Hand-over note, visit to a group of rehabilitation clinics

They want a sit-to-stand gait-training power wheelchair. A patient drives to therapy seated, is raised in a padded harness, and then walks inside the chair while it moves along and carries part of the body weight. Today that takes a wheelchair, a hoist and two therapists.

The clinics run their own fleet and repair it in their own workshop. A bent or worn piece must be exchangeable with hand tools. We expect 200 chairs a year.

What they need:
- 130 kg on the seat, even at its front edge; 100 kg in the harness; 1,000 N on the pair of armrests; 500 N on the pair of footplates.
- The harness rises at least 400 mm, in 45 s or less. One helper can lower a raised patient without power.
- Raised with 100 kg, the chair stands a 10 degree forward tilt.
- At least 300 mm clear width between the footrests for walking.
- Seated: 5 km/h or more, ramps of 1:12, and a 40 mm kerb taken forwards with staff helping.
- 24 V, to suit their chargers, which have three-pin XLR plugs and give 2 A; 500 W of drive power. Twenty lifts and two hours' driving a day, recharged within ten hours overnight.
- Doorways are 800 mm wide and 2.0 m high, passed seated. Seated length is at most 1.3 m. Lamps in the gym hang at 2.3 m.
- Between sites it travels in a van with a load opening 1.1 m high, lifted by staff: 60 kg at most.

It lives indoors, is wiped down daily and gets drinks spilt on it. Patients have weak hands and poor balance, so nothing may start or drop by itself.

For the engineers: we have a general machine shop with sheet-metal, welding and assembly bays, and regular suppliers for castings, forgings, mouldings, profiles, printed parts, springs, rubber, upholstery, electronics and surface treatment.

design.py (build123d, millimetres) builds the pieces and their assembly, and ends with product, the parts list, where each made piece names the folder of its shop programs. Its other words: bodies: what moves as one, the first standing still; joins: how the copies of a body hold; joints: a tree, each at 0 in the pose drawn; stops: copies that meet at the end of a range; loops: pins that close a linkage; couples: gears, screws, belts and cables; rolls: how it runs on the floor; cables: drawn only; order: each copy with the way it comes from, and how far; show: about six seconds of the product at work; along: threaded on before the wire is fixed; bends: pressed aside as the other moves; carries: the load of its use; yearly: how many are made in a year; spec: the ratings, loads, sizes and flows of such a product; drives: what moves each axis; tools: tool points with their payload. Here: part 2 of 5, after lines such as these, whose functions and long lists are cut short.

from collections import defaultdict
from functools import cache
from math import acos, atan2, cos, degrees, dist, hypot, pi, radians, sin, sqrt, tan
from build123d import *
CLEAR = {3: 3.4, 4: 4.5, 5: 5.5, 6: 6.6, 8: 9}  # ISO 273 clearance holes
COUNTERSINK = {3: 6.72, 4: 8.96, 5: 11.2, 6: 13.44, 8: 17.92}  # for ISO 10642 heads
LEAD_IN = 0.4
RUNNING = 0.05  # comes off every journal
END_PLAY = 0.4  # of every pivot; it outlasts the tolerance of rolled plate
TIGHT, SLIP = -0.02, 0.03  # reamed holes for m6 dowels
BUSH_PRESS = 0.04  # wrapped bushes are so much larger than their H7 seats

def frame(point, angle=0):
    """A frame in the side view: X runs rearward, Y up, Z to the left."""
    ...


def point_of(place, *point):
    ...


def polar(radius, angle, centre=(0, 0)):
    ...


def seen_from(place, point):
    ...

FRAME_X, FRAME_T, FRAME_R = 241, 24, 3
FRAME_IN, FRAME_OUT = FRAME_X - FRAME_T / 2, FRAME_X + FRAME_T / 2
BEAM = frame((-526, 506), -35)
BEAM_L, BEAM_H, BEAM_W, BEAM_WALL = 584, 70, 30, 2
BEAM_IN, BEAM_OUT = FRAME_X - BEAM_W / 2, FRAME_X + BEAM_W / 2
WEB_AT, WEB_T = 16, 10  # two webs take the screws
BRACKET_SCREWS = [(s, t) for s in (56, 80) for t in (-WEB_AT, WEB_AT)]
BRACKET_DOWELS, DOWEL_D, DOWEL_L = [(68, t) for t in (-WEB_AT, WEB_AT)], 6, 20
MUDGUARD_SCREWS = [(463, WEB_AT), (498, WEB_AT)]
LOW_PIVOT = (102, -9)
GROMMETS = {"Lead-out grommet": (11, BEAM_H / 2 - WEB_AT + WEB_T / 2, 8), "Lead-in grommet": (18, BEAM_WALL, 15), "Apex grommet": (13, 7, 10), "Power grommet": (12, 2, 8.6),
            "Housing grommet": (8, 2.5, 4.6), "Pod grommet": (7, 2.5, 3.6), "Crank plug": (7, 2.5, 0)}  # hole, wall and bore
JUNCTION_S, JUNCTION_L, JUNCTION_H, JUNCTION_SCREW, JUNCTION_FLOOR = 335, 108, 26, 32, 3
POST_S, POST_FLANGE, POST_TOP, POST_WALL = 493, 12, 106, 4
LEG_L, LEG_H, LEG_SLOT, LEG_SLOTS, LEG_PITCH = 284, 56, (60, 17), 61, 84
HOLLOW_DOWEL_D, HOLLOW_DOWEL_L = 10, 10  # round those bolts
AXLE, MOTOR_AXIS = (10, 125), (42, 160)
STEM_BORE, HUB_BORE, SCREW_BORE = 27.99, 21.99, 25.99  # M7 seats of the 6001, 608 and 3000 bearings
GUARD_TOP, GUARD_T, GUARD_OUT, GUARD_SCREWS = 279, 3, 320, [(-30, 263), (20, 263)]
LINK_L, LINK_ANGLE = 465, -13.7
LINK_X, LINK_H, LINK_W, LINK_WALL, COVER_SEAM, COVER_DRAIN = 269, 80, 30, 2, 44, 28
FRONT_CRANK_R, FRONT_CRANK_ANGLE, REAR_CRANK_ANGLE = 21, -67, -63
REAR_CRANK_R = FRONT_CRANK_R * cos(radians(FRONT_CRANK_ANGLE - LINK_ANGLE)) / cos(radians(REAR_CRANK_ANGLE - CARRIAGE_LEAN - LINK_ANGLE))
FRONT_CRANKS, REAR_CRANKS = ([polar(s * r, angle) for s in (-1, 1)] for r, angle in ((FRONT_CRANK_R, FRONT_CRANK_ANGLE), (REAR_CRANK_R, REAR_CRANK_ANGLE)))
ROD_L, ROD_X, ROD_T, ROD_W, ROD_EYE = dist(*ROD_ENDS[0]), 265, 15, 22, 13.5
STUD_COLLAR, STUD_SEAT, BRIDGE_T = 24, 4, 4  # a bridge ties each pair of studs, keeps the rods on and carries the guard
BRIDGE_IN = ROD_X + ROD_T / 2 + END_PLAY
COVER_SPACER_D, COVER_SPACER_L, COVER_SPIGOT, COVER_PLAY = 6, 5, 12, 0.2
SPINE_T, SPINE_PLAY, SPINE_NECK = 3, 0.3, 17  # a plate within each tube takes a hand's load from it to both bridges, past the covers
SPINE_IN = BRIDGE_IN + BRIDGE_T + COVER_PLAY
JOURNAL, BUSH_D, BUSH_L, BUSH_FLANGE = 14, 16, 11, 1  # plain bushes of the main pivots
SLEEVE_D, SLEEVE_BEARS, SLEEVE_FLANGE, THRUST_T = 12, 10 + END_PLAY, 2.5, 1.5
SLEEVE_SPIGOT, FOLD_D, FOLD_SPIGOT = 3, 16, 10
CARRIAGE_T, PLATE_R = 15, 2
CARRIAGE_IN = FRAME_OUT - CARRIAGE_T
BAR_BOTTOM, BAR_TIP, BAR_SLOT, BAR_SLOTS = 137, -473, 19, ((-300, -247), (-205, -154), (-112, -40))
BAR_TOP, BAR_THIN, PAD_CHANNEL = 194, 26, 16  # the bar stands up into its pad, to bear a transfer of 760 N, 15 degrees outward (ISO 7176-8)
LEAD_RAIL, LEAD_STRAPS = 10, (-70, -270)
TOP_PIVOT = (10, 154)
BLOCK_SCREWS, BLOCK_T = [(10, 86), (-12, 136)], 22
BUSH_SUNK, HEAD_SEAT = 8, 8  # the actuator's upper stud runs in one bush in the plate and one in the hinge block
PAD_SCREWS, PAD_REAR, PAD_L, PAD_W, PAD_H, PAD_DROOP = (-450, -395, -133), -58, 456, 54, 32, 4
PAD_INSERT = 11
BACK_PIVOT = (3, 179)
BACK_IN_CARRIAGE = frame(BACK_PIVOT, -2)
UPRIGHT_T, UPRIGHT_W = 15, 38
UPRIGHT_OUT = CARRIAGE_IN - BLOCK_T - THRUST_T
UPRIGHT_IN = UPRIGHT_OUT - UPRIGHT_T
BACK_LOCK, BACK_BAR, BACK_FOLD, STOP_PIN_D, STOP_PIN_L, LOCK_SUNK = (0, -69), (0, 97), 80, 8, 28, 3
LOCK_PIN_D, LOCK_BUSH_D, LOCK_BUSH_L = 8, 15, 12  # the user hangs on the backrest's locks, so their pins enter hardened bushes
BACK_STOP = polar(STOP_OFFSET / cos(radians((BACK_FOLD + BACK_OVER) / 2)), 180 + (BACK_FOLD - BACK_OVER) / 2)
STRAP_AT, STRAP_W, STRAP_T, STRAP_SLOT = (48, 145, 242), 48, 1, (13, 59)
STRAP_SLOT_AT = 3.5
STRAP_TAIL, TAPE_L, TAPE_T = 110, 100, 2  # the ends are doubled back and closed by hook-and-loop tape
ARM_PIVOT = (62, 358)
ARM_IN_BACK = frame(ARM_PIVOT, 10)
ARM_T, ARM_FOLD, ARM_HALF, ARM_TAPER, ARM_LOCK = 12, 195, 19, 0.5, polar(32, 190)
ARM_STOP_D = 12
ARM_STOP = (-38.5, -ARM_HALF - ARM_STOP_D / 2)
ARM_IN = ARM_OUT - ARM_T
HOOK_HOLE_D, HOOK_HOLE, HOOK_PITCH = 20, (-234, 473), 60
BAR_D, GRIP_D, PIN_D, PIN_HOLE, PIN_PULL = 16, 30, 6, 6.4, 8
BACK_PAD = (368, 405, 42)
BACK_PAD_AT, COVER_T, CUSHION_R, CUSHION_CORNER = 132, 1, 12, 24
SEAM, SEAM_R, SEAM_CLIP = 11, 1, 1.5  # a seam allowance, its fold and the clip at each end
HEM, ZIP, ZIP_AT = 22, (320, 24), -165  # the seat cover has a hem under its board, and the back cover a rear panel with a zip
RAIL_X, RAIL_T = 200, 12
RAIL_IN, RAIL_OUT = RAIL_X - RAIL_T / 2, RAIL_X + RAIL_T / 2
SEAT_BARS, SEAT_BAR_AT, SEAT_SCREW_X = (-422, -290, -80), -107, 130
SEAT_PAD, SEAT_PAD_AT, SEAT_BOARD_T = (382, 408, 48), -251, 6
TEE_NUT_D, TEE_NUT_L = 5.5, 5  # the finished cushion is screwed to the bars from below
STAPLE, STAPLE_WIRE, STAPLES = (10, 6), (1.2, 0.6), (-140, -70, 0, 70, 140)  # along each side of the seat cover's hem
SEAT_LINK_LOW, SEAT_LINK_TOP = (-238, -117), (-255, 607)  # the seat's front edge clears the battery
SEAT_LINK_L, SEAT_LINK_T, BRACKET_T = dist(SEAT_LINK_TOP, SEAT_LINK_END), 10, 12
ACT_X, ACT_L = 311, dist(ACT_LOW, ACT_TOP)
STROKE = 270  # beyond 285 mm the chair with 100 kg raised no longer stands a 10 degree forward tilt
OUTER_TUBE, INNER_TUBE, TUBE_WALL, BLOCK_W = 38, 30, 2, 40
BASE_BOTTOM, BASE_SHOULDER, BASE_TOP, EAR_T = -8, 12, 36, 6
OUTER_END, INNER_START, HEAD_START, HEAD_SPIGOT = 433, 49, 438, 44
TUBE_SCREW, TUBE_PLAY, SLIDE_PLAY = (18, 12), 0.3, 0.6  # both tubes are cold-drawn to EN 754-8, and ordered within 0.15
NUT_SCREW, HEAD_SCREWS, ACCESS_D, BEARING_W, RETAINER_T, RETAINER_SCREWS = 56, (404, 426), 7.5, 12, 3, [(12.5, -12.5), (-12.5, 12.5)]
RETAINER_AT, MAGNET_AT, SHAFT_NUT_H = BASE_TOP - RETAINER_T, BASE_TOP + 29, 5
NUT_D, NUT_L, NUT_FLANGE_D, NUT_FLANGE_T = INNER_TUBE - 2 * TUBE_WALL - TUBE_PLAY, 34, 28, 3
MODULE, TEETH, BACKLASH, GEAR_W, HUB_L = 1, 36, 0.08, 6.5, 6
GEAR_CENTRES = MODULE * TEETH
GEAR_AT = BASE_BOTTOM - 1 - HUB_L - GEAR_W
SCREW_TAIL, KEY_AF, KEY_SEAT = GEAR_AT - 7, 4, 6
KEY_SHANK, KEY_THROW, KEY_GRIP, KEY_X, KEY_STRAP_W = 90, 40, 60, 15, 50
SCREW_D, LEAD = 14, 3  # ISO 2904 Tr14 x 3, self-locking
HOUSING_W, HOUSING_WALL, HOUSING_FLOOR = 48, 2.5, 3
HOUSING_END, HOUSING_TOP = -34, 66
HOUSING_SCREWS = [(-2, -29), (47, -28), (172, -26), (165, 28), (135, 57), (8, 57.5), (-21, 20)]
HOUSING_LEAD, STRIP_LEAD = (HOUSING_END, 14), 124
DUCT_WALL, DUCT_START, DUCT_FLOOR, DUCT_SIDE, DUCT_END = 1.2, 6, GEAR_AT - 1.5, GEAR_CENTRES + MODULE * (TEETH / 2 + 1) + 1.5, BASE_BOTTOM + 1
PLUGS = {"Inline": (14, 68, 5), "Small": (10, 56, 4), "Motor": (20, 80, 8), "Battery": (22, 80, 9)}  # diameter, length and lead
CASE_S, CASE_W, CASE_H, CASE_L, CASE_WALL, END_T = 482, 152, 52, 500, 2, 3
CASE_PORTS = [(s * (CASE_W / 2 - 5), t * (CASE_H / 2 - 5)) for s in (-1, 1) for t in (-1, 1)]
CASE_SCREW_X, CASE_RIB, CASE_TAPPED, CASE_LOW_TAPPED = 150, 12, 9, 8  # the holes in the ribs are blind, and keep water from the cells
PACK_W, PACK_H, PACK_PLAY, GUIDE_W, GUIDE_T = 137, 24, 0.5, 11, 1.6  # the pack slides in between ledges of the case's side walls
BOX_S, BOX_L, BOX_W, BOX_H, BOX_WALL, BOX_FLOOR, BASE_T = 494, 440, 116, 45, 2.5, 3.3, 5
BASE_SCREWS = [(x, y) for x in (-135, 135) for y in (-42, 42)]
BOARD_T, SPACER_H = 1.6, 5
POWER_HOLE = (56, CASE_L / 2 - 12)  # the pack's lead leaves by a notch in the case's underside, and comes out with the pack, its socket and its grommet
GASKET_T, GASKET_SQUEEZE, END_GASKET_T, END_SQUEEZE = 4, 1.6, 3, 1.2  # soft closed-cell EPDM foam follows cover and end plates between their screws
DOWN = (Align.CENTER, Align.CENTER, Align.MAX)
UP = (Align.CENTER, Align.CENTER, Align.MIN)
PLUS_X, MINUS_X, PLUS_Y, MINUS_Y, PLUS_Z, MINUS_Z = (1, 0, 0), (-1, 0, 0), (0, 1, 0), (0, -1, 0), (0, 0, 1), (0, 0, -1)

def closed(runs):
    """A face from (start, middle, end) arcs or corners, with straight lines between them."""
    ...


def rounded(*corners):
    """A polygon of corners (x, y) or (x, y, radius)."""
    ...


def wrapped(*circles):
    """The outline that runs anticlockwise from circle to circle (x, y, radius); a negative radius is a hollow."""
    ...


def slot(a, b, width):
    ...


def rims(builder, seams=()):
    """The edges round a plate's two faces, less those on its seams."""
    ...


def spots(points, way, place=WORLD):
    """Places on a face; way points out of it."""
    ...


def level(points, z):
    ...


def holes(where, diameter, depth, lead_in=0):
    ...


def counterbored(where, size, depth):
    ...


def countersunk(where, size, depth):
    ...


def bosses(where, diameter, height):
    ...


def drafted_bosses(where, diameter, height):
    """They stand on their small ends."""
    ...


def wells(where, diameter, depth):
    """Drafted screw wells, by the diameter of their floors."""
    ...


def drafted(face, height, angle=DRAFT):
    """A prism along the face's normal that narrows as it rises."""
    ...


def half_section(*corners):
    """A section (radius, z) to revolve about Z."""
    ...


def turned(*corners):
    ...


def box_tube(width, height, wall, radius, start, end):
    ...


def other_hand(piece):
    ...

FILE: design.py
def make_mudguard_bracket():
    """Its origin is the rear axle."""
    origin = frame(AXLE).inverse()
    with BuildPart() as bracket:
        with BuildSketch():
            add(origin * rounded((-158, 275, 8), (-158, 246, 8), (-108, 217, 10), (-78, 249, 20), (32, 251, 8), (32, 275, 6)))
            add([origin * slot((y - 3, 257), (y + 3, 267), 7) for y in (-112, -94, -76, -58)], mode=Mode.SUBTRACT)
            with Locations(*[point_of(origin * BEAM, *p) for p in MUDGUARD_SCREWS], *[point_of(origin, *p) for p in GUARD_SCREWS]):
                Circle(CLEAR[5] / 2, mode=Mode.SUBTRACT)
        extrude(amount=GUARD_T)
    return bracket.part


@cache
def make_mudguard_left():
    """Its origin is the rear axle, on the bracket's outer face."""
    origin, width, root = frame(AXLE).inverse(), GUARD_OUT - BEAM_OUT - GUARD_T, 3.6
    under = GUARD_TOP - root
    with BuildPart() as guard:
        add(drafted(origin * rounded((-150, GUARD_TOP), (-150, under), (74.8, under, 150 - root), (142.8, 225.5), (145, 228.4), (76, GUARD_TOP, 150)), width, 0.6))
        with BuildSketch(Plane((0, 0, 0), x_dir=PLUS_X, z_dir=MINUS_Y)):
            add(rounded((-161, 0), (137, 0), (128, width, 26), (-85, width, 90), (-158, 12, 6)))
        extrude(amount=-GUARD_TOP, mode=Mode.INTERSECT)
        extrude(origin * rounded((-44, under + 1), (-44, 254, 6), (34, 254, 6), (34, under + 1)), amount=GUARD_T)
        drafted_bosses(spots(level(GUARD_SCREWS, 13), MINUS_Z, origin), 8, 13)
        holes(spots(level(GUARD_SCREWS, 0), MINUS_Z, origin), 3.4, 11)
    return guard.part


def make_mudguard_right():
    return other_hand(make_mudguard_left())


def junction_hull(inset=0):
    with BuildPart() as hull:
        for y, length, width in ((0, JUNCTION_L, 27), (JUNCTION_H - 3 - inset / 2, JUNCTION_L - 14, 25.5), (JUNCTION_H - inset, JUNCTION_L - 20, 20.5 + inset)):
            with BuildSketch(Plane.ZX.offset(y)):
                RectangleRounded(width - 2 * inset, length - 2 * inset, 4 - inset)
        loft(ruled=True)
    return hull.part


def make_junction_cover():
    """The blue cover over the plugs in the beam."""
    feet, tops = (spots([(s * JUNCTION_SCREW, y, 0) for s in (-1, 1)], PLUS_Y) for y in (0, JUNCTION_H))
    with BuildPart() as cover:
        add(junction_hull())
        add(junction_hull(2.2), mode=Mode.SUBTRACT)
        drafted_bosses(feet, 12, JUNCTION_H - 1)
        holes(tops, CLEAR[4], JUNCTION_H)
        wells(tops, 8, JUNCTION_H - JUNCTION_FLOOR)
    return cover.part


def make_grommet(name, tight=0):
    """Its flange lies on Z = 0, and its lip behind the wall; one that seals is tight in its hole."""
    hole, wall, bore = GROMMETS[name]
    r = hole / 2
    return turned((bore / 2, 1.5), (r + 1.2, 1.5, 1), (r + 1.2, 0), (r + tight, 0), (r + tight, -wall), (r + 0.6 + tight / 2, -wall), (r - 0.5, -wall - 1.2), (bore / 2, -wall - 1.2))


def make_cable_strap():
    """It ties the pod's leads to the front rail of the apex bracket."""
    with BuildPart() as strap:
        with BuildSketch(Plane((-50.75, -58, -2.2), x_dir=PLUS_X, z_dir=PLUS_Y)):
            RectangleRounded(15.5, FRAME_T + 7.4, 2.5)
            RectangleRounded(12.5, FRAME_T + 4.4, 1, mode=Mode.SUBTRACT)
        extrude(amount=7, both=True)
    return strap.part


def make_armrest_strap():
    """It ties the pod's leads to the lower rail of the armrest"""
    with BuildPart() as strap:
        with BuildSketch(Plane.YZ):
            RectangleRounded(LEAD_RAIL + 2, CARRIAGE_T + 6.4, 2)
            RectangleRounded(LEAD_RAIL, CARRIAGE_T + 4.4, 1, mode=Mode.SUBTRACT)
        extrude(amount=4, both=True)
    return strap.part


def make_leg_strap():
    """A hook-and-loop strap, wrapped level round the sloping leg."""
    with BuildPart() as strap:
        with BuildSketch(Plane.YZ):
            RectangleRounded(LEG_H + 4, FRAME_T + 4, FRAME_R + 2)
            RectangleRounded(LEG_H, FRAME_T, FRAME_R, mode=Mode.SUBTRACT)
        extrude(amount=80, both=True)
        Box(200, 19, 60, rotation=(0, 0, -58), mode=Mode.INTERSECT)
    return strap.part


# Side links

def balance_rod_outline():
    neck, blend = 14, 20
    side = ROD_W / 2 + blend
    with BuildSketch() as outline:
        add(wrapped((0, 0, ROD_EYE), (neck, -side, -blend), (ROD_L - neck, -side, -blend), (ROD_L, 0, ROD_EYE), (ROD_L - neck, side, -blend), (neck, side, -blend)))
    return outline.sketch


def make_balance_rod():
    with BuildPart() as rod:
        extrude(balance_rod_outline(), amount=ROD_T / 2, both=True)
        holes(spots(level([(0, 0), (ROD_L, 0)], -ROD_T / 2), MINUS_Z), BUSH_D, ROD_T, LEAD_IN)
    return rod.part


def stud_bridge(radius):
    with BuildPart() as bridge:
        extrude(slot((-radius, 0), (radius, 0), STUD_COLLAR), amount=BRIDGE_T)
        holes([Pos(s * radius, 0, BRIDGE_T) for s in (-1, 1)], 8.2, BRIDGE_T)
        holes([Pos(0, 0, BRIDGE_T)], 4, BRIDGE_T)
    return bridge.part


def make_front_bridge():
    return stud_bridge(FRONT_CRANK_R)


def make_rear_bridge():
    return stud_bridge(REAR_CRANK_R)


def make_link_tube():
    return box_tube(LINK_H, LINK_W, LINK_WALL, 2, COVER_SEAM, LINK_L - COVER_SEAM)


def both_ends(*corners):
    """A link's outline from the corners of its front upper quarter."""
    upper = [*corners, *[(LINK_L - s, *rest) for s, *rest in corners[::-1]]]
    return rounded(*upper, *[(s, -t, *rest) for s, t, *rest in upper[::-1]])


def make_link_spine():
    """Its necks pass between the heads of the bridges' screws, its edges bear in the tube, and the leads run in its window."""
    neck, edge, shoulder = SPINE_NECK / 2, LINK_H / 2 - LINK_WALL - SPINE_PLAY, COVER_SEAM + COVER_SPIGOT + 1
    with BuildPart() as spine:
        with BuildSketch():
            add(both_ends((-neck, neck, 8), (21, neck, 8), (22, edge - 3, 10), (shoulder, edge - 3, 2), (shoulder + 5, edge, 2)))
            add(both_ends((34, 7, 6), (70, 7, 10), (110, 24, 10)), mode=Mode.SUBTRACT)
        extrude(amount=SPINE_T / 2, both=True)
        holes([Pos(s, 0, SPINE_T / 2) for s in (0, LINK_L)], COVER_SPACER_D + COVER_PLAY, SPINE_T)
    return spine.part


def link_cover_outline(inset=0, end=COVER_SEAM):
    half = LINK_H / 2 - inset
    return Pos(0, 0, -LINK_W / 2) * wrapped((0, 0, half), (end, -half, 0), (end, half, 0))


def link_cover_hull():
    with BuildPart() as hull:
        add(drafted(link_cover_outline(), LINK_W))
        fillet([e for e in hull.edges().group_by(Axis.Z)[-1] if (e @ 0.5).X < COVER_SEAM - 1], 2.5)
    return hull.part


def cover_spigot(inset, start=COVER_SEAM - 2, end=COVER_SEAM + COVER_SPIGOT):
    """A block that fills the tube's bore, less an inset; it reaches down to the cover's rim."""
    half = LINK_H / 2 - LINK_WALL - inset
    return drafted(Pos(0, 0, -LINK_W / 2) * rounded((start, -half), (end, -half), (end, half), (start, half)), LINK_W - LINK_WALL - inset)


def make_link_cover():
    """Open toward the frame; it turns on the middle of the bridge. The leads leave by the notch, and a spigot of three walls lines it up with the tube"""
    top, ceiling = LINK_W / 2, LINK_W / 2 - LINK_WALL
    floor, head = SPINE_IN + SPINE_T + COVER_PLAY / 2 - LINK_X, BRIDGE_IN + BRIDGE_T + COVER_SPACER_L - LINK_X
    with BuildPart() as cover:
        add(cover_spigot(COVER_PLAY))
        split(bisect_by=Plane.XY.offset(COVER_PLAY - ceiling))
        add(link_cover_hull())
        add([drafted(link_cover_outline(LINK_WALL, COVER_SEAM - 3), LINK_W - LINK_WALL), cover_spigot(1.8, 0, 2 * COVER_SEAM)], mode=Mode.SUBTRACT)
        drafted_bosses([Pos(0, 0, floor)], 13, ceiling - floor)
        holes([Pos(0, 0, top)], COVER_SPACER_D + COVER_PLAY, top)
        wells([Pos(0, 0, top)], 9, top - head + COVER_PLAY)
        holes([Pos(-COVER_DRAIN, 0, top)], 5, LINK_WALL)
        extrude(Pos(0, 0, top) * rounded((2 * COVER_SEAM, -6), (2 * COVER_SEAM, 6), (COVER_SEAM - 16, 6, 5), (COVER_SEAM - 16, -6, 5)), amount=-2 * LINK_WALL, mode=Mode.SUBTRACT)
    return cover.part


def stud(spigot_d, spigot_l, body_d, body_l, journal_l):
    """A hollow pivot for an M8 screw; Z = 0 is the face that it is clamped on."""
    spigot, journal, end = spigot_d / 2 - 0.01, (JOURNAL - RUNNING) / 2, body_l + journal_l
    return turned((4.2, -spigot_l), (spigot - LEAD_IN, -spigot_l), (spigot, LEAD_IN - spigot_l), (spigot, 0), (body_d / 2, 0), (body_d / 2, body_l),
                  (journal, body_l), (journal, end - LEAD_IN), (journal - LEAD_IN, end), (4.2, end))


LINK_COLLAR = ROD_X - ROD_T / 2 - BUSH_FLANGE - FRAME_OUT
ACT_IN = ACT_X - BLOCK_W / 2
UPPER_STUD_END = CARRIAGE_IN - BLOCK_T + BUSH_SUNK - BUSH_FLANGE - END_PLAY


def make_link_stud():
    return stud(BUSH_D, STUD_SEAT - 0.2, STUD_COLLAR, LINK_COLLAR, ROD_T + BUSH_FLANGE + END_PLAY)


def stud_seats(where, depth):
    """The spigot's seat and the thread for a link stud."""
    holes(where, BUSH_D, STUD_SEAT, LEAD_IN)
    holes(where, 8, depth)


def make_lower_stud():
    return stud(SLEEVE_D, 1.8, STUD_COLLAR, ACT_IN - BEAM_OUT - BUSH_FLANGE, BEAM_W + 2 * BUSH_FLANGE + END_PLAY)


def make_upper_stud():
    return stud(SLEEVE_D, HEAD_SEAT - 0.2, STUD_COLLAR, ACT_IN - FRAME_OUT - BUSH_FLANGE, FRAME_OUT + BUSH_FLANGE - UPPER_STUD_END)


def sleeve(diameter, spigot):
    """Z = 0 is the flange's outer face; an M6 countersunk screw clamps it."""
    r, flange, end, sink = (diameter - RUNNING) / 2, diameter / 2 + 3, -SLEEVE_FLANGE - SLEEVE_BEARS - THRUST_T - spigot, COUNTERSINK[6] / 2
    return turned((sink, 0), (flange - LEAD_IN, 0), (flange, -LEAD_IN), (flange, -SLEEVE_FLANGE), (r, -SLEEVE_FLANGE), (r, end + LEAD_IN), (r - LEAD_IN, end), (3.2, end), (3.2, 3.2 - sink))


def make_pivot_sleeve():
    return sleeve(SLEEVE_D, SLEEVE_SPIGOT)


def make_fold_sleeve():
    return sleeve(FOLD_D, FOLD_SPIGOT)


def flanged_bush(bore, seat, length, flange_d, flange_t):
    outside = seat + BUSH_PRESS
    return turned((bore / 2, -length), (outside / 2, -length), (outside / 2, 0), (flange_d / 2, 0), (flange_d / 2, flange_t), (bore / 2, flange_t))


def sleeve_seat(where, diameter, spigot, depth):
    """The spigot's seat and the thread for a sleeve."""
    holes(where, diameter, spigot, LEAD_IN)
    holes(where, 6, depth)


# Carriage

def carriage_outline():
    thin, slots_at = BAR_TOP - BAR_THIN, BAR_BOTTOM + LEAD_RAIL + BAR_SLOT / 2
    with BuildSketch() as outline:
        add(wrapped((0, 0, 38), (14, TOP_PIVOT[1], 24), (-110, BAR_TOP - 100, 100), (BAR_TIP + BAR_THIN / 2, BAR_TOP - BAR_THIN / 2, BAR_THIN / 2), (-338, thin - 14, -14),
                    (-302, BAR_BOTTOM + 18, 18), (-38, BAR_BOTTOM - 16, -16), (-122, 72, -100)))
        add([slot((a, slots_at), (b, slots_at), BAR_SLOT) for a, b in BAR_SLOTS], mode=Mode.SUBTRACT)
        add([slot((12, a), (12, b), 13) for a, b in ((50, 64), (108, 126))], mode=Mode.SUBTRACT)
    return outline.sketch


@cache
def make_carriage_plate_left():
    top = CARRIAGE_T / 2
    with BuildPart() as plate:
        extrude(carriage_outline(), amount=top, both=True)
        fillet(rims(plate), PLATE_R)
        holes(spots([(0, 0, -top)], MINUS_Z), JOURNAL, 3, LEAD_IN)
        stud_seats(spots(level(REAR_CRANKS, top), PLUS_Z), CARRIAGE_T)
        holes([Pos(*TOP_PIVOT, top)], BUSH_D, CARRIAGE_T, LEAD_IN)
        countersunk(spots(level([(0, 0), *BLOCK_SCREWS], top), PLUS_Z), 8, CARRIAGE_T)
        holes(spots(level(BLOCK_SCREWS, -top), MINUS_Z), HOLLOW_DOWEL_D + TIGHT, HOLLOW_DOWEL_L / 2)
        holes(spots([(a, BAR_TOP, 0) for a in PAD_SCREWS], PLUS_Y), CLEAR[5], BAR_TOP - BAR_BOTTOM)
    return plate.part


def make_carriage_plate_right():
    return other_hand(make_carriage_plate_left())


def round_bar(half, thread, depth):
    with BuildPart() as bar:
        Cylinder(BAR_D / 2, 2 * half)
        chamfer(bar.edges().filter_by(GeomType.CIRCLE), LEAD_IN)
        holes(spots([(0, 0, half)], PLUS_Z) + spots([(0, 0, -half)], MINUS_Z), thread, depth)
    return bar.part

def make_pivot_bar():
    """The seat hangs on its turned ends."""
    r, shoulder, end = (JOURNAL - RUNNING) / 2, RAIL_IN - BUSH_FLANGE - 0.2, CARRIAGE_IN + 3
    half = [(BAR_D / 2, shoulder), (r, shoulder), (r, end - LEAD_IN), (r - LEAD_IN, end), (0, end)]
    with BuildPart() as bar:
        revolve(half_section(*[(x, -z) for x, z in half[::-1]], *half))
        holes(spots([(0, 0, end)], PLUS_Z) + spots([(0, 0, -end)], MINUS_Z), 8, 27)
    return bar.part


@cache
def make_hinge_block_left():
    """Its Z = 0 lies on the inner face."""
    stop = point_of(BACK_IN_CARRIAGE, *BACK_STOP)
    with BuildPart() as block:
        extrude(wrapped((*BLOCK_SCREWS[0], 17), (18, TOP_PIVOT[1], 19), (*BACK_PIVOT, 14), (*stop, 9), (*BLOCK_SCREWS[1], 14)), amount=BLOCK_T)
        holes(spots([(*TOP_PIVOT, 0)], MINUS_Z), STUD_COLLAR + 1, BUSH_SUNK)
        holes(spots([(*TOP_PIVOT, BUSH_SUNK)], MINUS_Z), BUSH_D, BLOCK_T, LEAD_IN)
        holes(spots(level(BLOCK_SCREWS, BLOCK_T), PLUS_Z), 8, BLOCK_T)
        holes(spots(level(BLOCK_SCREWS, BLOCK_T), PLUS_Z), HOLLOW_DOWEL_D + SLIP, HOLLOW_DOWEL_L / 2 + 0.5, LEAD_IN)
        sleeve_seat(spots([(*BACK_PIVOT, 0)], MINUS_Z), FOLD_D, FOLD_SPIGOT, BLOCK_T)
        holes(spots([(*stop, 0)], MINUS_Z), STOP_PIN_D + TIGHT, BLOCK_T, LEAD_IN)
        holes(spots([(*point_of(BACK_IN_CARRIAGE, *BACK_LOCK), 0)], MINUS_Z), LOCK_BUSH_D, LOCK_BUSH_L, LEAD_IN)
    return block.part


def make_hinge_block_right():
    return other_hand(make_hinge_block_left())


def upright_outline():
    half = UPRIGHT_W / 2
    with BuildSketch() as outline:
        add(wrapped((0, -72, half), (half + 72, 269, -72), (*ARM_PIVOT, half), (105 - half, 266, 105)))
        with Locations(*[(STRAP_SLOT_AT, b) for b in STRAP_AT]):
            RectangleRounded(*STRAP_SLOT, 5, mode=Mode.SUBTRACT)
        add(slot((4, 292), (13, 314), 13), mode=Mode.SUBTRACT)
    return outline.sketch


@cache
def make_upright_left():
    top = UPRIGHT_T / 2
    with BuildPart() as upright:
        extrude(upright_outline(), amount=top, both=True)
        fillet(rims(upright), PLATE_R)
        pivots = spots([(0, 0, -top)], MINUS_Z) + spots([(*ARM_PIVOT, top)], PLUS_Z)
        holes(pivots, FOLD_D, UPRIGHT_T)
        holes(pivots, FOLD_D + 7, UPRIGHT_T - 10)
        counterbored([Pos(*BACK_BAR, top)], 6, UPRIGHT_T)
        holes([Pos(*BACK_LOCK, top)], 12, UPRIGHT_T)
        holes(spots([(*BACK_LOCK, -top)], MINUS_Z), 22, LOCK_SUNK)
        holes(spots([(*ARM_LOCK, -top)], MINUS_Z, ARM_IN_BACK), PIN_HOLE, UPRIGHT_T, LEAD_IN)
        holes(spots([(*ARM_STOP, -top)], MINUS_Z, ARM_IN_BACK), ARM_STOP_D + TIGHT, UPRIGHT_T, LEAD_IN)
    return upright.part


def make_upright_right():
    return other_hand(make_upright_left())


def overhead_arm_outline():
    (x, y), heel, seat = HOOK_HOLE, (ARM_HALF, -ARM_HALF), 70
    throat = polar(ARM_STOP_D / 2 / cos(radians(seat / 2)), 90 + seat / 2, ARM_STOP)
    pin_x, pin_y = seen_from(frame((0, 0), -ARM_FOLD), ARM_STOP)
    swell = pin_x - ARM_STOP_D / 2
    with BuildSketch() as outline:
        add(rounded((*heel, 17), (swell, pin_y - 8, 60), (swell, pin_y + 8, 60), (*polar(110, 90 - ARM_TAPER, heel), 100), (*polar(219, 90 - ARM_TAPER, heel), 800), (-36, 458, 52), (-150, y + 17, 500),
                    (x - 20, y + 20, 19), (x - 20, y - 20, 19), (-150, y - 24, 400), (-69, 432, 22), (-18, 205, 800),
                    (-ARM_HALF, 9, 10), (-48, -1, 13), (-59, -24, 6), (*polar(12, 180 + seat, throat), 4), (*throat, ARM_STOP_D / 2)))
        add([slot(a, b, 13) for a, b in (((2, 62), (1, 140)), ((-1, 192), (-8, 248)), ((-16, 302), (-32, 376)))], mode=Mode.SUBTRACT)
    return outline.sketch


@cache
def make_overhead_arm_left():
    top = ARM_T / 2
    x, y = HOOK_HOLE
    with BuildPart() as arm:
        extrude(overhead_arm_outline(), amount=top, both=True)
        fillet(rims(arm), PLATE_R)
        for way in (PLUS_Z, MINUS_Z):
            holes(spots([(x + HOOK_PITCH * k, y - 3 * k * k, way[2] * top) for k in range(3)], way), HOOK_HOLE_D, ARM_T, 1)
        holes([Pos(0, 0, top)], FOLD_D, FOLD_SPIGOT, LEAD_IN)
        holes([Pos(0, 0, top)], CLEAR[6], ARM_T)
        holes([Pos(*ARM_LOCK, top)], 10, ARM_T)
    return arm.part


def make_overhead_arm_right():
    return other_hand(make_overhead_arm_left())


def make_top_bar():
    return round_bar(ARM_IN, 6, 19)


def make_top_grip():
    with BuildPart() as grip:
        with BuildSketch():
            Circle(GRIP_D / 2)
            Circle(BAR_D / 2, mode=Mode.SUBTRACT)
        extrude(amount=ARM_IN - 1, both=True)
    return grip.part


def make_back_bar():
    return round_bar(UPRIGHT_IN, 6, 19)


def make_back_strap():
    """It runs across the uprights' front, round each front rail, through the slot and back along itself."""
    front, rear, t, r = -UPRIGHT_W / 2, STRAP_SLOT_AT - STRAP_SLOT[0] / 2, STRAP_T, PLATE_R
    back, end = front + TAPE_T, UPRIGHT_IN - STRAP_TAIL
    half = [(UPRIGHT_OUT + t, front - t, r + t), (UPRIGHT_OUT + t, rear + t, r + t), (UPRIGHT_IN - t, rear + t, r + t), (UPRIGHT_IN - t, back + t, r), (end, back + t), (end, back),
            (UPRIGHT_IN, back, r + t), (UPRIGHT_IN, rear, r), (UPRIGHT_OUT, rear, r), (UPRIGHT_OUT, front, r)]
    with BuildPart() as strap:
        extrude(rounded(*half, *[(-x, *rest) for x, *rest in half[::-1]]), amount=STRAP_W / 2, both=True)
    return strap.part


def make_strap_tape():
    """The hook half and the loop half, closed."""
    with BuildPart() as tape:
        Box(TAPE_L, TAPE_T, STRAP_W)
    return tape.part


def cushion(width, length, height, grown=0):
    with BuildPart() as pad:
        with BuildSketch():
            RectangleRounded(width + 2 * grown, length + 2 * grown, CUSHION_CORNER + grown)
        extrude(amount=height + grown)
        fillet(pad.edges().group_by(Axis.Z)[-1], CUSHION_R + grown)
    return pad.part


def cushion_cover(width, length, height):
    with BuildPart() as cover:
        add(cushion(width, length, height, COVER_T))
        add(cushion(width, length, height), mode=Mode.SUBTRACT)
        with BuildSketch():
            RectangleRounded(width + 2 * COVER_T, length + 2 * COVER_T, CUSHION_CORNER + COVER_T)
            RectangleRounded(width, length, CUSHION_CORNER, mode=Mode.SUBTRACT)
        extrude(amount=-COVER_T)
    return cover.part


def cushion_backing(width, length):
    """The cloth behind a cushion. Its four seam allowances are folded up and sewn inside the cover's edge."""
    t, fold = COVER_T, SEAM_R + COVER_T
    with BuildPart() as cloth:
        with BuildSketch():
            RectangleRounded(width, length, CUSHION_CORNER)
        extrude(amount=t)
        for k, (half, run) in enumerate([(length / 2, width / 2 - CUSHION_CORNER), (width / 2, length / 2 - CUSHION_CORNER)] * 2):
            side, root = Rot(0, 0, 90 * k), half - 2 * fold
            with Locations(side * Pos(0, half)):
                Box(2 * run, 2 * fold, t, align=UP, mode=Mode.SUBTRACT)
            section = rounded((root, 0), (half, 0, fold), (half, SEAM), (half - t, SEAM), (half - t, t, SEAM_R), (root, t))
            extrude(side * Plane.YZ.location * section, amount=run - SEAM_CLIP, both=True)
    return cloth.part


def make_back_foam():
    return cushion(*BACK_PAD)


def make_back_cover():
    return cushion_cover(*BACK_PAD)


def make_back_panel():
    """The straps are sewn across it; the slit takes the zip."""
    with BuildPart() as panel:
        add(cushion_backing(*BACK_PAD[:2]))
        with BuildSketch(), Locations((0, ZIP_AT)):
            SlotOverall(ZIP[0] - 10, 7)
        extrude(amount=COVER_T, mode=Mode.SUBTRACT)
    return panel.part


def make_zip():
    """Its tapes lie on the panel's inner face, and its teeth in the slit."""
    with BuildPart() as fastener:
        Box(*ZIP, COVER_T, align=UP)
        Box(ZIP[0] - 18, 6, COVER_T, align=DOWN)
    return fastener.part


def make_arm_pad():
    """X runs rearward and Y up; three M5 inserts lie in the channel that takes the armrest's bar."""
    front = PAD_REAR - PAD_L
    rows = [(PAD_REAR, 0.8, 0.8), (PAD_REAR - 4, 0.96, 0.95), (PAD_REAR - 14, 1, 1), (PAD_REAR - 60, 1, 1), (front + 120, 1, 1), (front + 40, 1, 1), (front + 20, 0.95, 0.95), (front + 7, 0.78, 0.8), (front, 0.45, 0.55)]
    with BuildPart() as pad:
        for x, wide, high in rows:
            w, h, low = PAD_W / 2 * wide, PAD_H * high, -PAD_DROOP * (x <= front + 20)
            with BuildSketch(Plane.YZ.offset(x)):
                add(rounded((low, -w, 2), (h, -w, 0.4 * h), (h, w, 0.4 * h), (low, w, 2)))
        loft(ruled=True)
        Box(2 - 2 * BAR_TIP, 2 * PAD_CHANNEL, CARRIAGE_T + 1, mode=Mode.SUBTRACT)
        holes(spots([(a, PAD_CHANNEL, 0) for a in PAD_SCREWS], MINUS_Y), 5, PAD_INSERT)
    return pad.part


def make_plunger_body(pin_d):
    """A spring plunger's thread is 4 mm larger than its pin; Z = 0 bears on the work, and the pin leaves toward -Z."""
    with BuildPart() as body:
        Cylinder(pin_d / 2 + 2, 12, align=DOWN)
        with BuildSketch():
            RegularPolygon(pin_d + 0.5, 6, major_radius=False)
        extrude(amount=14)
        holes([Pos(0, 0, 14)], pin_d + 0.05, 26)
        holes([Pos(0, 0, PIN_PULL + 3)], pin_d + 2, PIN_PULL + 2)
    return body.part


def make_plunger_pin(pin_d):
    with BuildPart() as pin:
        r = pin_d / 2
        revolve(half_section((0, -21), (r - 0.8, -21), (r, -20), (r, 1), (r + 0.9, 1), (r + 0.9, 3), (r, 3), (r, 21, 1), (0, 21)))
        with Locations(Pos(0, 0, 30.5) * Rot(90, 0, 0)):
            Torus(12.5, 1)
    return pin.part


def make_lock_bush():
    """DIN 179 A; its rounded mouth, at Z = 0, leads the lock pin in."""
    bore, outside = LOCK_PIN_D / 2 + 0.1, LOCK_BUSH_D / 2 + 0.01
    return turned((bore, 0, 1.5), (outside, 0), (outside, LOCK_BUSH_L - LEAD_IN), (outside - LEAD_IN, LOCK_BUSH_L), (bore, LOCK_BUSH_L))


# Seat

def seat_rail_outline():
    middle, (lug_a, lug_b) = SEAT_BAR_AT + 5, SEAT_LINK_LOW
    with BuildSketch() as outline:
        add(wrapped((-428, middle, 17), (lug_a - 34, middle - 47, -30), (lug_a, lug_b, 15), (lug_a + 34, middle - 47, -30), (-78, middle + 23, 40), (0, 0, 17), (-92, middle + 47, -30)))
        add([slot((a, middle), (b, middle), 14) for a, b in ((-402, -366), (-344, -312), (-208, -166), (-144, -104))], mode=Mode.SUBTRACT)
        add(slot((-49, -78), (-18, -29), 13), mode=Mode.SUBTRACT)
    return outline.sketch


@cache
def make_seat_rail_left():
    top = RAIL_T / 2
    with BuildPart() as rail:
        extrude(seat_rail_outline(), amount=top, both=True)
        fillet(rims(rail), PLATE_R)
        holes(spots([(0, 0, -top)], MINUS_Z), BUSH_D, RAIL_T, LEAD_IN)
        countersunk(spots([(a, SEAT_BAR_AT, top) for a in SEAT_BARS], PLUS_Z), 6, RAIL_T)
        holes([Pos(*SEAT_LINK_LOW, top)], BUSH_D, SLEEVE_SPIGOT, LEAD_IN)
        holes([Pos(*SEAT_LINK_LOW, top)], 6, RAIL_T)
    return rail.part


def make_seat_rail_right():
    return other_hand(make_seat_rail_left())


def make_seat_bar():
    with BuildPart() as bar:
        add(round_bar(RAIL_IN, 6, 18))
        holes(spots([(0, BAR_D / 2, s * SEAT_SCREW_X) for s in (-1, 1)], PLUS_Y), CLEAR[4], BAR_D)
    return bar.part


SEAT_BOARD_SCREWS = [(s * SEAT_SCREW_X, a - SEAT_PAD_AT) for s in (-1, 1) for a in SEAT_BARS]


def make_seat_board():
    with BuildPart() as board:
        with BuildSketch():
            RectangleRounded(*SEAT_PAD[:2], CUSHION_CORNER)
            offset(amount=-SEAM_R - COVER_T)
        extrude(amount=SEAT_BOARD_T)
        holes(spots(level(SEAT_BOARD_SCREWS, SEAT_BOARD_T), PLUS_Z), TEE_NUT_D, SEAT_BOARD_T)
    return board.part


def make_tee_nut():
    r = TEE_NUT_D / 2 + 0.02
    return turned((2, -TEE_NUT_L), (r, -TEE_NUT_L), (r, 0), (7.5, 0), (7.5, 1), (2, 1))


def make_seat_foam():
    return cushion(*SEAT_PAD)


def make_seat_cover():
    return cushion_cover(*SEAT_PAD[:2], SEAT_PAD[2] + SEAT_BOARD_T)


def make_seat_hem():
    """It is sewn to the cover, drawn under the board and stapled."""
    with BuildPart() as hem:
        add(cushion_backing(*SEAT_PAD[:2]))
        with BuildSketch():
            RectangleRounded(SEAT_PAD[0] - 2 * HEM, SEAT_PAD[1] - 2 * HEM, CUSHION_CORNER - HEM)
        extrude(amount=COVER_T, mode=Mode.SUBTRACT)
    return hem.part


def make_seat_lining():
    """It covers the board's underside within the hem."""
    with BuildPart() as lining:
        with BuildSketch():
            RectangleRounded(SEAT_PAD[0] - 2 * HEM - 1, SEAT_PAD[1] - 2 * HEM - 1, CUSHION_CORNER - HEM)
            with Locations(*SEAT_BOARD_SCREWS):
                Circle(CLEAR[4] / 2, mode=Mode.SUBTRACT)
        extrude(amount=COVER_T)
    return lining.part


def make_staple():
    """Its crown lies on Z = 0."""
    (crown, leg), (width, wire) = STAPLE, STAPLE_WIRE
    with BuildPart() as staple:
        with Locations((0, 0, wire)):
            Box(crown, width, leg, align=DOWN)
        Box(crown - 2 * wire, width, leg, align=DOWN, mode=Mode.SUBTRACT)
    return staple.part


def make_seat_standoff():
    length = BEAM_IN - RAIL_OUT
    seat, spigot, low, r = SLEEVE_D / 2, BUSH_D / 2 - 0.01, 0.2 - SLEEVE_SPIGOT, 13
    return turned((3.2, low), (spigot - LEAD_IN, low), (spigot, low + LEAD_IN), (spigot, 0), (r, 0), (r, length - LEAD_IN), (r - LEAD_IN, length), (seat, length),
                  (seat, length - SLEEVE_SPIGOT), (3.2, length - SLEEVE_SPIGOT))


def seat_link_outline():
    with BuildSketch() as outline:
        add(slot((0, 0), (SEAT_LINK_L, 0), 30))
        add([slot((a, 0), (a + 52, 0), 14) for a in (28, SEAT_LINK_L - 80)], mode=Mode.SUBTRACT)
    return outline.sketch


def make_seat_link():
    with BuildPart() as link:
        extrude(seat_link_outline(), amount=SEAT_LINK_T / 2, both=True)
        fillet(rims(link), PLATE_R)
        holes(spots(level([(0, 0), (SEAT_LINK_L, 0)], SEAT_LINK_T / 2), PLUS_Z), 14, SEAT_LINK_T, LEAD_IN)
    return link.part


def seat_bracket_outline():
    tip = seen_from(BEAM, SEAT_LINK_TOP)
    with BuildSketch() as outline:
        add(rounded((44, -30, 8), (121, -30, 10), (121, 12, 12), (100, 36, 20), (118, 140, 260), (tip[0] + 23, tip[1] + 4, 13), (tip[0] - 4, tip[1] + 23, 13), (78, 150, 300), (44, 10, 60)))
        add([slot(a, b, 17) for a, b in (((77, 48), (94, 124)), ((108, 156), (tip[0] - 22, tip[1] - 30)))], mode=Mode.SUBTRACT)
    return outline.sketch


@cache
def make_seat_bracket_left():
    """In the beam's frame."""
    top, tip = BRACKET_T / 2, seen_from(BEAM, SEAT_LINK_TOP)
    with BuildPart() as bracket:
        extrude(seat_bracket_outline(), amount=top, both=True)
        fillet(rims(bracket), PLATE_R)
        counterbored(spots(level(BRACKET_SCREWS, -top), MINUS_Z), 6, BRACKET_T)
        holes([Pos(*LOW_PIVOT, top)], 25, BRACKET_T)
        holes(spots(level(BRACKET_DOWELS, top), PLUS_Z), DOWEL_D + SLIP, BRACKET_T, LEAD_IN)
        sleeve_seat([Pos(*tip, top)], SLEEVE_D, SLEEVE_SPIGOT, BRACKET_T)
    return bracket.part


def make_seat_bracket_right():
    return other_hand(make_seat_bracket_left())


# Lift actuators

TUBE_SCREW_SPOTS = {s: [(TUBE_SCREW[0], y, s * OUTER_TUBE / 2) for y in (-TUBE_SCREW[1], TUBE_SCREW[1])] for s in (-1, 1)}
LIFT_MOTOR_D, LIFT_MOTOR_PCD = 32, 26
OUTER_BORE = OUTER_TUBE - 2 * TUBE_WALL
BEARING_AT, SCREW_TIP = RETAINER_AT - BEARING_W, BASE_TOP + NUT_L + STROKE


def round_tube(along, width, ways=(PLUS_Y, MINUS_Y, PLUS_Z, MINUS_Z)):
    """Places on the sides of a square tube that lies along X."""
    return [Plane(Vector(along, 0, 0) + Vector(way) * width / 2, z_dir=way).location for way in ways]


def make_actuator_base():
    inside = OUTER_BORE - TUBE_PLAY
    with BuildPart() as base:
        with BuildSketch(Plane.YZ.offset(BASE_BOTTOM)):
            RectangleRounded(OUTER_TUBE, BLOCK_W, 2)
        extrude(amount=BASE_SHOULDER - BASE_BOTTOM)
        with BuildSketch(Plane.YZ.offset(BASE_BOTTOM)):
            add(wrapped((OUTER_TUBE / 2 - 2, BLOCK_W / 2 - 2, 2), (OUTER_TUBE / 2 - 2, 2 - BLOCK_W / 2, 2), (GEAR_CENTRES, 0, 18)))
        extrude(amount=EAR_T)
        with BuildSketch(Plane.YZ.offset(BASE_SHOULDER)):
            RectangleRounded(inside, inside, 2)
        extrude(amount=RETAINER_AT - BASE_SHOULDER)
        top = spots([(RETAINER_AT, 0, 0)], PLUS_X)
        holes(top, SCREW_BORE, BEARING_W, LEAD_IN)
        holes(top, 20, BEARING_W + SHAFT_NUT_H + 1)
        holes(top, 11, RETAINER_AT - BASE_BOTTOM)
        holes(spots([(RETAINER_AT, *p) for p in RETAINER_SCREWS], PLUS_X), 3, 8.5)
        holes(spots([(BASE_BOTTOM + EAR_T, GEAR_CENTRES, 0)], PLUS_X), 16, EAR_T)
        countersunk(spots([(BASE_BOTTOM, GEAR_CENTRES, s * LIFT_MOTOR_PCD / 2) for s in (-1, 1)], MINUS_X), 3, EAR_T)
        for s, points in TUBE_SCREW_SPOTS.items():
            way = (0, 0, s)
            holes(spots([(0, 0, s * BLOCK_W / 2)], way), SLEEVE_D, 2)
            holes(spots([(0, 0, s * BLOCK_W / 2)], way), 8, BLOCK_W / 2)
            holes(spots(points, way), 4, 12.5)
    return base.part


def make_bearing_retainer():
    with BuildPart() as plate:
        with BuildSketch():
            RectangleRounded(OUTER_BORE - 0.8, OUTER_BORE - 0.8, 2)
            Circle(10.5, mode=Mode.SUBTRACT)
        extrude(amount=RETAINER_T)
        countersunk(spots(level(RETAINER_SCREWS, RETAINER_T), PLUS_Z), 3, RETAINER_T)
    return plate.part


def make_lead_screw():
    """Along Z; the socket takes the crank key, the flat the gear's set screw, M10 x 0.75 the shaft nut, and M6 in the tip the stop washer's screw."""
    thread = BEARING_AT - SHAFT_NUT_H - 1
    with BuildPart() as screw:
        revolve(half_section((0, SCREW_TAIL), (3.99, SCREW_TAIL), (3.99, thread), (5, thread), (5, BEARING_AT), (5.004, BEARING_AT), (5.004, RETAINER_AT),
                             (SCREW_D / 2, RETAINER_AT), (SCREW_D / 2, SCREW_TIP), (0, SCREW_TIP)))
        with Locations((4.5, 0, GEAR_AT)):
            Box(2, 8, GEAR_W + HUB_L, align=UP, mode=Mode.SUBTRACT)
        with BuildSketch(Plane.XY.offset(SCREW_TAIL)):
            RegularPolygon(KEY_AF / 2 + 0.03, 6, major_radius=False)
        extrude(amount=KEY_SEAT, mode=Mode.SUBTRACT)
        holes([Pos(0, 0, SCREW_TIP)], 6, 13)
    return screw.part


def make_crank_key():
    """Its tip is the origin, its shank lies along X, and a flat faces Z."""
    with BuildPart() as key:
        with BuildLine():
            FilletPolyline((0, 0), (KEY_SHANK, 0), (KEY_SHANK, -KEY_THROW), (KEY_SHANK + KEY_GRIP, -KEY_THROW), radius=7)
        with BuildSketch(Plane.YZ):
            RegularPolygon(KEY_AF / 2, 6, major_radius=False)
        sweep()
    return key.part


def make_key_strap():
    """It ties a crank key to the back bar"""
    loop_round = lambda t: wrapped((0, 0, BAR_D / 2 + t), ((BAR_D + KEY_AF) / 2, 0, KEY_AF / sqrt(3) + t))
    with BuildPart() as strap:
        with BuildSketch():
            add(loop_round(STRAP_T))
            add(loop_round(0), mode=Mode.SUBTRACT)
        extrude(amount=KEY_STRAP_W / 2, both=True)
    return strap.part


def make_lead_nut():
    """It fills the inner tube's bore, and its flange carries the piston."""
    bore, r = SCREW_D / 2 + 0.1, NUT_D / 2
    on_side = lambda angle, along: Plane((*polar(r, angle), along - BASE_TOP), z_dir=(*polar(1, angle), 0)).location
    with BuildPart() as nut:
        revolve(half_section((bore, 0), (NUT_FLANGE_D / 2, 0), (NUT_FLANGE_D / 2, NUT_FLANGE_T), (r, NUT_FLANGE_T), (r, NUT_L - 1), (r - 1, NUT_L), (bore, NUT_L)))
        holes([on_side(90 * k, NUT_SCREW) for k in range(4)], 3, r)
        holes([on_side(180, MAGNET_AT)], 6.2, 3.2)  # the inner tube shuts the magnet in
    return nut.part


def make_piston():
    """Along Z; it lies between the nut's flange and the inner tube, and slides in the outer tube, clear of the limit strip."""
    half = (OUTER_BORE - SLIDE_PLAY) / 2
    with BuildPart() as piston:
        with BuildSketch():
            add(rounded((-half, -half, 2), (half, -half, 2), (half, half, 2), (10, half), (6, half - 1, 8), (-6, half - 1, 8), (-10, half), (-half, half, 2)))
        extrude(amount=INNER_START - BASE_TOP - NUT_FLANGE_T)
        holes(spots([(0, 0, 0)], MINUS_Z), NUT_D + 0.1, NUT_L, LEAD_IN)
    return piston.part


def make_limit_strip():
    start, end = MAGNET_AT - 4, MAGNET_AT + STROKE + 4
    with BuildPart() as strip:
        with Locations(((start + end) / 2, OUTER_TUBE / 2 - TUBE_WALL - 0.3, 0)):
            Box(end - start, 0.6, 8)
    return strip.part


def make_outer_tube():
    with BuildPart() as tube:
        add(box_tube(OUTER_TUBE, OUTER_TUBE, TUBE_WALL, 3, BASE_SHOULDER, OUTER_END))
        for s, points in TUBE_SCREW_SPOTS.items():
            holes(spots(points, (0, 0, s)), 4.2, TUBE_WALL + 1)
        holes(spots([(STRIP_LEAD, OUTER_TUBE / 2, 0)], PLUS_Y), 4, TUBE_WALL + 1)
        holes(round_tube(NUT_SCREW, OUTER_TUBE), ACCESS_D, TUBE_WALL + 1)
    return tube.part


def make_inner_tube():
    with BuildPart() as tube:
        add(box_tube(INNER_TUBE, INNER_TUBE, TUBE_WALL, 2, INNER_START, HEAD_START))
        countersunk(round_tube(NUT_SCREW, INNER_TUBE) + [place for a in HEAD_SCREWS for place in round_tube(a, INNER_TUBE, (PLUS_Z, MINUS_Z))], 3, TUBE_WALL + 1)
    return tube.part


def make_tube_collar():
    """Its liner reaches into the outer tube and guides the inner one."""
    with BuildPart() as collar:
        with BuildSketch(Plane.YZ.offset(OUTER_END - 9)):
            RectangleRounded(OUTER_TUBE + 4, OUTER_TUBE + 4, 4)
        extrude(amount=13)
        with BuildSketch(Plane.YZ.offset(OUTER_END)):
            RectangleRounded(OUTER_TUBE + 0.5, OUTER_TUBE + 0.5, 3)
        extrude(amount=-9, mode=Mode.SUBTRACT)
        with BuildSketch(Plane.YZ.offset(OUTER_END)):
            RectangleRounded(OUTER_BORE - TUBE_PLAY, OUTER_BORE - TUBE_PLAY, 2)
        extrude(amount=-15)
        with BuildSketch(Plane.YZ.offset(OUTER_END)):
            RectangleRounded(INNER_TUBE + SLIDE_PLAY, INNER_TUBE + SLIDE_PLAY, 2)
        extrude(amount=15, both=True, mode=Mode.SUBTRACT)
    return collar.part


def make_actuator_head():
    """Its origin is the upper pivot."""
    start, spigot = HEAD_START - ACT_L, NUT_D
    with BuildPart() as head:
        with BuildSketch(Plane.YZ.offset(start)):
            RectangleRounded(OUTER_TUBE + 4, BLOCK_W, 4)
        extrude(amount=13 - start)
        fillet(head.edges().group_by(Axis.X)[-1], 2)
        with BuildSketch(Plane.YZ.offset(start)):
            RectangleRounded(spigot, spigot, 2)
        extrude(amount=-HEAD_SPIGOT)
        side = spots([(0, 0, -BLOCK_W / 2)], MINUS_Z)
        holes(side, SLEEVE_D, HEAD_SEAT, LEAD_IN)
        holes(side, 8, 25)
        for along in HEAD_SCREWS:
            holes(round_tube(along - ACT_L, spigot, (PLUS_Z, MINUS_Z)), 3, 8)
    return head.part


def gear_outline():
    """Involute teeth of 20 degrees; a tooth stands on +X."""
    pitch = MODULE * TEETH / 2
    base, root, tip = pitch * cos(radians(20)), pitch - 1.25 * MODULE, pitch + MODULE
    involute = lambda r: tan(acos(min(base / r, 1))) - acos(min(base / r, 1))
    half = lambda r: degrees((pi * MODULE / 2 - BACKLASH) / (2 * pitch) + involute(pitch) - involute(r))
    return closed([tuple(polar(r, 360 * k / TEETH + way * half(r)) for r in (root, pitch, tip)[::-way]) for k in range(TEETH) for way in (-1, 1)])


def gear_blank():
    tip = MODULE * (TEETH / 2 + 1)
    return turned((4, 0), (tip, 0), (tip, GEAR_W), (9, GEAR_W), (9, GEAR_W + HUB_L), (4, GEAR_W + HUB_L))


def make_lift_gear():
    with BuildPart() as gear:
        add(gear_blank())
        extrude(gear_outline(), amount=GEAR_W + HUB_L, mode=Mode.INTERSECT)
        holes(spots([(9, 0, GEAR_W + HUB_L / 2)], PLUS_X), 4, 7)
    return gear.part


def make_lift_motor():
    """Z = 0 is its front face."""
    r = LIFT_MOTOR_D / 2
    with BuildPart() as motor:
        revolve(half_section((4.05, -2), (7.98, -2), (7.98, 0), (r, 0), (r, 36), (r - 0.6, 36), (r - 0.6, 96), (r - 2, 96), (r - 2, 108, 2), (0, 108), (0, 20), (4.05, 20)))
        holes(spots([(0, s * LIFT_MOTOR_PCD / 2, 0) for s in (-1, 1)], MINUS_Z), 3, 7)
    return motor.part


def make_lift_motor_shaft():
    end = GEAR_AT - BASE_BOTTOM - EAR_T
    with BuildPart() as shaft:
        revolve(half_section((0, end), (3.99, end), (3.99, 19.9), (0, 19.9)))
        with Locations((4.5, 0, end)):
            Box(2, 8, GEAR_W + HUB_L, align=UP, mode=Mode.SUBTRACT)
    return shaft.part


HOUSING_OUTLINE = [(HOUSING_END, -38, 30), (58, -37, 16), (72, 8, 6), (120, 9, 6), (166, -37, 5), (182, -34, 5), (179, 31, 6), (142, HOUSING_TOP, 8), (HOUSING_END, HOUSING_TOP, 20)]


def housing_hull():
    with BuildPart() as hull:
        add(drafted(rounded(*HOUSING_OUTLINE), HOUSING_W / 2))
        fillet(hull.edges().group_by(Axis.Z)[-1], 2)
    return hull.part


def duct_wall():
    """It runs from the end wall, between the crank plug and the lead, round both gears."""
    t, bend, root = DUCT_WALL, 9, HOUSING_END + HOUSING_WALL / 2
    plan = rounded((root, DUCT_START), (DUCT_FLOOR, DUCT_START, 1 + t), (DUCT_FLOOR, DUCT_SIDE, bend), (DUCT_END, DUCT_SIDE), (DUCT_END, DUCT_SIDE + t), (DUCT_FLOOR - t, DUCT_SIDE + t, bend + t),
                   (DUCT_FLOOR - t, DUCT_START + t, 1), (root, DUCT_START + t))
    return drafted(plan, HOUSING_W / 2 - HOUSING_WALL + 0.5, -0.6)


def housing_half(outer):
    """The half on the +Z side of the screw."""
    top, tube = HOUSING_W / 2, OUTER_TUBE / 2 + 0.15
    inside = Face(rounded(*HOUSING_OUTLINE).outer_wire().offset_2d(-HOUSING_WALL))
    with BuildPart() as half:
        add(housing_hull())
        add(drafted(inside if inside.normal_at().Z > 0 else -inside, top - HOUSING_WALL), mode=Mode.SUBTRACT)
        add(duct_wall())
        drafted_bosses([Pos(*p) for p in HOUSING_SCREWS], 8 if outer else 6, top - 1)
        extrude(Plane.YZ.offset(BASE_TOP) * rounded((-tube - 0.35, 0), (tube + 0.35, 0), (tube, tube, 3), (-tube, tube, 3)), amount=160, dir=PLUS_X, mode=Mode.SUBTRACT)
        holes(spots([(*HOUSING_LEAD, 0)], MINUS_X), GROMMETS["Housing grommet"][0], 5)
        holes(spots([(HOUSING_END, 0, 0)], MINUS_X), GROMMETS["Crank plug"][0], 5)
        screws = spots(level(HOUSING_SCREWS, top), PLUS_Z)
        if outer:
            holes(screws, 3.2, top)
            wells(screws, 5.7, top - HOUSING_FLOOR)
            bosses([Pos(-6, -5, top)], 20, 0.6)
        else:
            pilots = spots(level(HOUSING_SCREWS, 0), MINUS_Z)
            holes(pilots, 2.3, top - HOUSING_WALL - 0.5)
            wells(pilots, 3.2, 10)
            holes([Pos(0, 0, top)], 24.4, HOUSING_WALL)
    return half.part


@cache
def make_housing_outer_left():
    return housing_half(outer=True)


def make_housing_outer_right():
    return other_hand(make_housing_outer_left())


@cache
def make_housing_inner_right():
    return housing_half(outer=False)

def make_housing_inner_left():
    return other_hand(make_housing_inner_right())


def plug_grip(kind):
    diameter, length, lead = PLUGS[kind]
    return [(diameter / 2, 0.3 * length), (diameter / 2 - 1.5, 0.3 * length), (lead / 2 + 1, length / 2), (0, length / 2)]


def make_plug(kind):
    """With its coupling nut."""
    r = PLUGS[kind][0] / 2
    return turned((0, 0), (r, 0), (r, -8), (r + 2.5, -8, 1), (r + 2.5, 8, 1), (r, 8), *plug_grip(kind))


def make_socket(kind):
    return turned((0, 0), (PLUGS[kind][0] / 2, 0), *[(r, -z) for r, z in plug_grip(kind)])


# Battery and controller

CASE_LOW_RIBS = [POST_S - CASE_S + s for s in (-WEB_AT, WEB_AT)]
CASE_TOP_RIBS = sorted({BOX_S - CASE_S + y for _, y in BASE_SCREWS})


def case_section():
    half_h, inside = CASE_H / 2, CASE_W - 2 * CASE_WALL - 2
    land = (inside - PACK_W) / 2 - PACK_PLAY
    with BuildSketch() as section:
        RectangleRounded(CASE_W, CASE_H, 3)
        RectangleRounded(inside, CASE_H - 2 * CASE_WALL, 2, mode=Mode.SUBTRACT)
        with Locations(*CASE_PORTS):
            Circle(4.2)
        with Locations(*[(s, CASE_RIB / 2 - half_h) for s in CASE_LOW_RIBS], *[(s, half_h - CASE_RIB / 2) for s in CASE_TOP_RIBS]):
            Rectangle(9, CASE_RIB)
        with GridLocations(inside - GUIDE_W, PACK_H + 2 * PACK_PLAY + GUIDE_T, 2, 2):
            Rectangle(GUIDE_W, GUIDE_T)
        with GridLocations(inside - land, 0, 2, 1):
            Rectangle(land, CASE_WALL)
        with GridLocations(CASE_W, 10, 2, 4):
            Rectangle(2, 5, mode=Mode.SUBTRACT)
    return section.sketch


POWER_NOTCH = Plane((POWER_HOLE[0], -CASE_H / 2, POWER_HOLE[1]), x_dir=PLUS_Z, z_dir=MINUS_Y).location


def power_notch(grown=0, past=0):
    """It opens toward +X, at the case's end."""
    r, end = GROMMETS["Power grommet"][0] / 2 + grown, CASE_L / 2 - POWER_HOLE[1] + past
    return wrapped((0, 0, r), (end, -r, 0), (end, r, 0))


def make_power_grommet():
    """Its groove slides onto the notch's edges, and the end gasket closes on its flat side."""
    _, wall, bore = GROMMETS["Power grommet"]
    lip = 1.5
    with BuildPart() as rubber:
        extrude(power_notch(lip), amount=lip)
        extrude(power_notch(), amount=-wall)
        extrude(Pos(0, 0, -wall) * power_notch(lip), amount=-lip)
        holes([Pos(0, 0, lip)], bore, wall + 2 * lip)
    return rubber.part


def make_battery_case():
    with BuildPart() as case:
        extrude(case_section(), amount=CASE_L / 2, both=True)
        holes(spots(level(CASE_PORTS, CASE_L / 2), PLUS_Z) + spots(level(CASE_PORTS, -CASE_L / 2), MINUS_Z), 4, 13)
        holes(spots([(s, -CASE_H / 2, z) for s in CASE_LOW_RIBS for z in (-CASE_SCREW_X, CASE_SCREW_X)], MINUS_Y), 5, CASE_LOW_TAPPED)
        holes(spots([(BOX_S - CASE_S + y, CASE_H / 2, x) for x, y in BASE_SCREWS], PLUS_Y), 4, CASE_TAPPED)
        extrude(POWER_NOTCH * power_notch(), amount=-CASE_WALL, mode=Mode.SUBTRACT)
    return case.part


def case_end(thickness):
    with BuildPart() as end:
        with BuildSketch():
            RectangleRounded(CASE_W, CASE_H, 3)
            with Locations(*CASE_PORTS):
                Circle(CLEAR[4] / 2, mode=Mode.SUBTRACT)
        extrude(amount=thickness)
    return end.part


def make_battery_end():
    return case_end(END_T)


def make_end_gasket():
    return case_end(END_GASKET_T)


CELL_PITCH, CELL_ROWS, HOLDER_WALL = 19.5, 21, 3
GUARD_BOARD = (110, 66)
CELLS_L = CELL_PITCH * CELL_ROWS
PACK_L = CELLS_L + 5 + GUARD_BOARD[1] + 2 * HOLDER_WALL
PACK_Z, GUARD_BOARD_Z = HOLDER_WALL + (CELLS_L - PACK_L) / 2, (PACK_L - GUARD_BOARD[1]) / 2 - HOLDER_WALL


def make_cell_block():
    """7 x 6 cells of size 18650 in two rows, with their nickel strips"""
    with BuildPart() as cells:
        with Locations(*[Pos(s * 33, 0, PACK_Z + CELL_PITCH * (k - CELL_ROWS // 2)) * Rot(0, 90, 0) for s in (-1, 1) for k in range(CELL_ROWS)]):
            Cylinder(9.2, 65)
        with Locations((0, 0, PACK_Z)):
            Box(1, 10, CELLS_L - 8)
    return cells.part


def make_cell_holder():
    with BuildPart() as holder:
        Box(PACK_W, PACK_H, PACK_L)
        chamfer(holder.edges().filter_by(Plane.XY), 2)
        with Locations((0, 0, PACK_Z)):
            Box(112, PACK_H, CELLS_L, mode=Mode.SUBTRACT)
            Box(PACK_W - 2 * HOLDER_WALL, 18.6, CELLS_L, mode=Mode.SUBTRACT)
        with Locations((0, 0, GUARD_BOARD_Z)):
            Box(GUARD_BOARD[0] - 6, PACK_H, GUARD_BOARD[1] - 6, mode=Mode.SUBTRACT)
            Box(GUARD_BOARD[0], BOARD_T, GUARD_BOARD[1], mode=Mode.SUBTRACT)
    return holder.part


def make_protection_board():
    with BuildPart() as board:
        with Locations((0, 0, GUARD_BOARD_Z)):
            Box(GUARD_BOARD[0], BOARD_T, GUARD_BOARD[1])
            with Locations((-26, 3, 0)):
                Box(40, 6, 36)
    return board.part


def make_pack_pad():
    """As fitted: 10 mm of foam on each end of the pack, which the end plates squeeze by a third together with their gaskets."""
    with BuildPart() as pad:
        Box(130, 20, (CASE_L - PACK_L) / 2 - END_SQUEEZE, align=UP)
    return pad.part
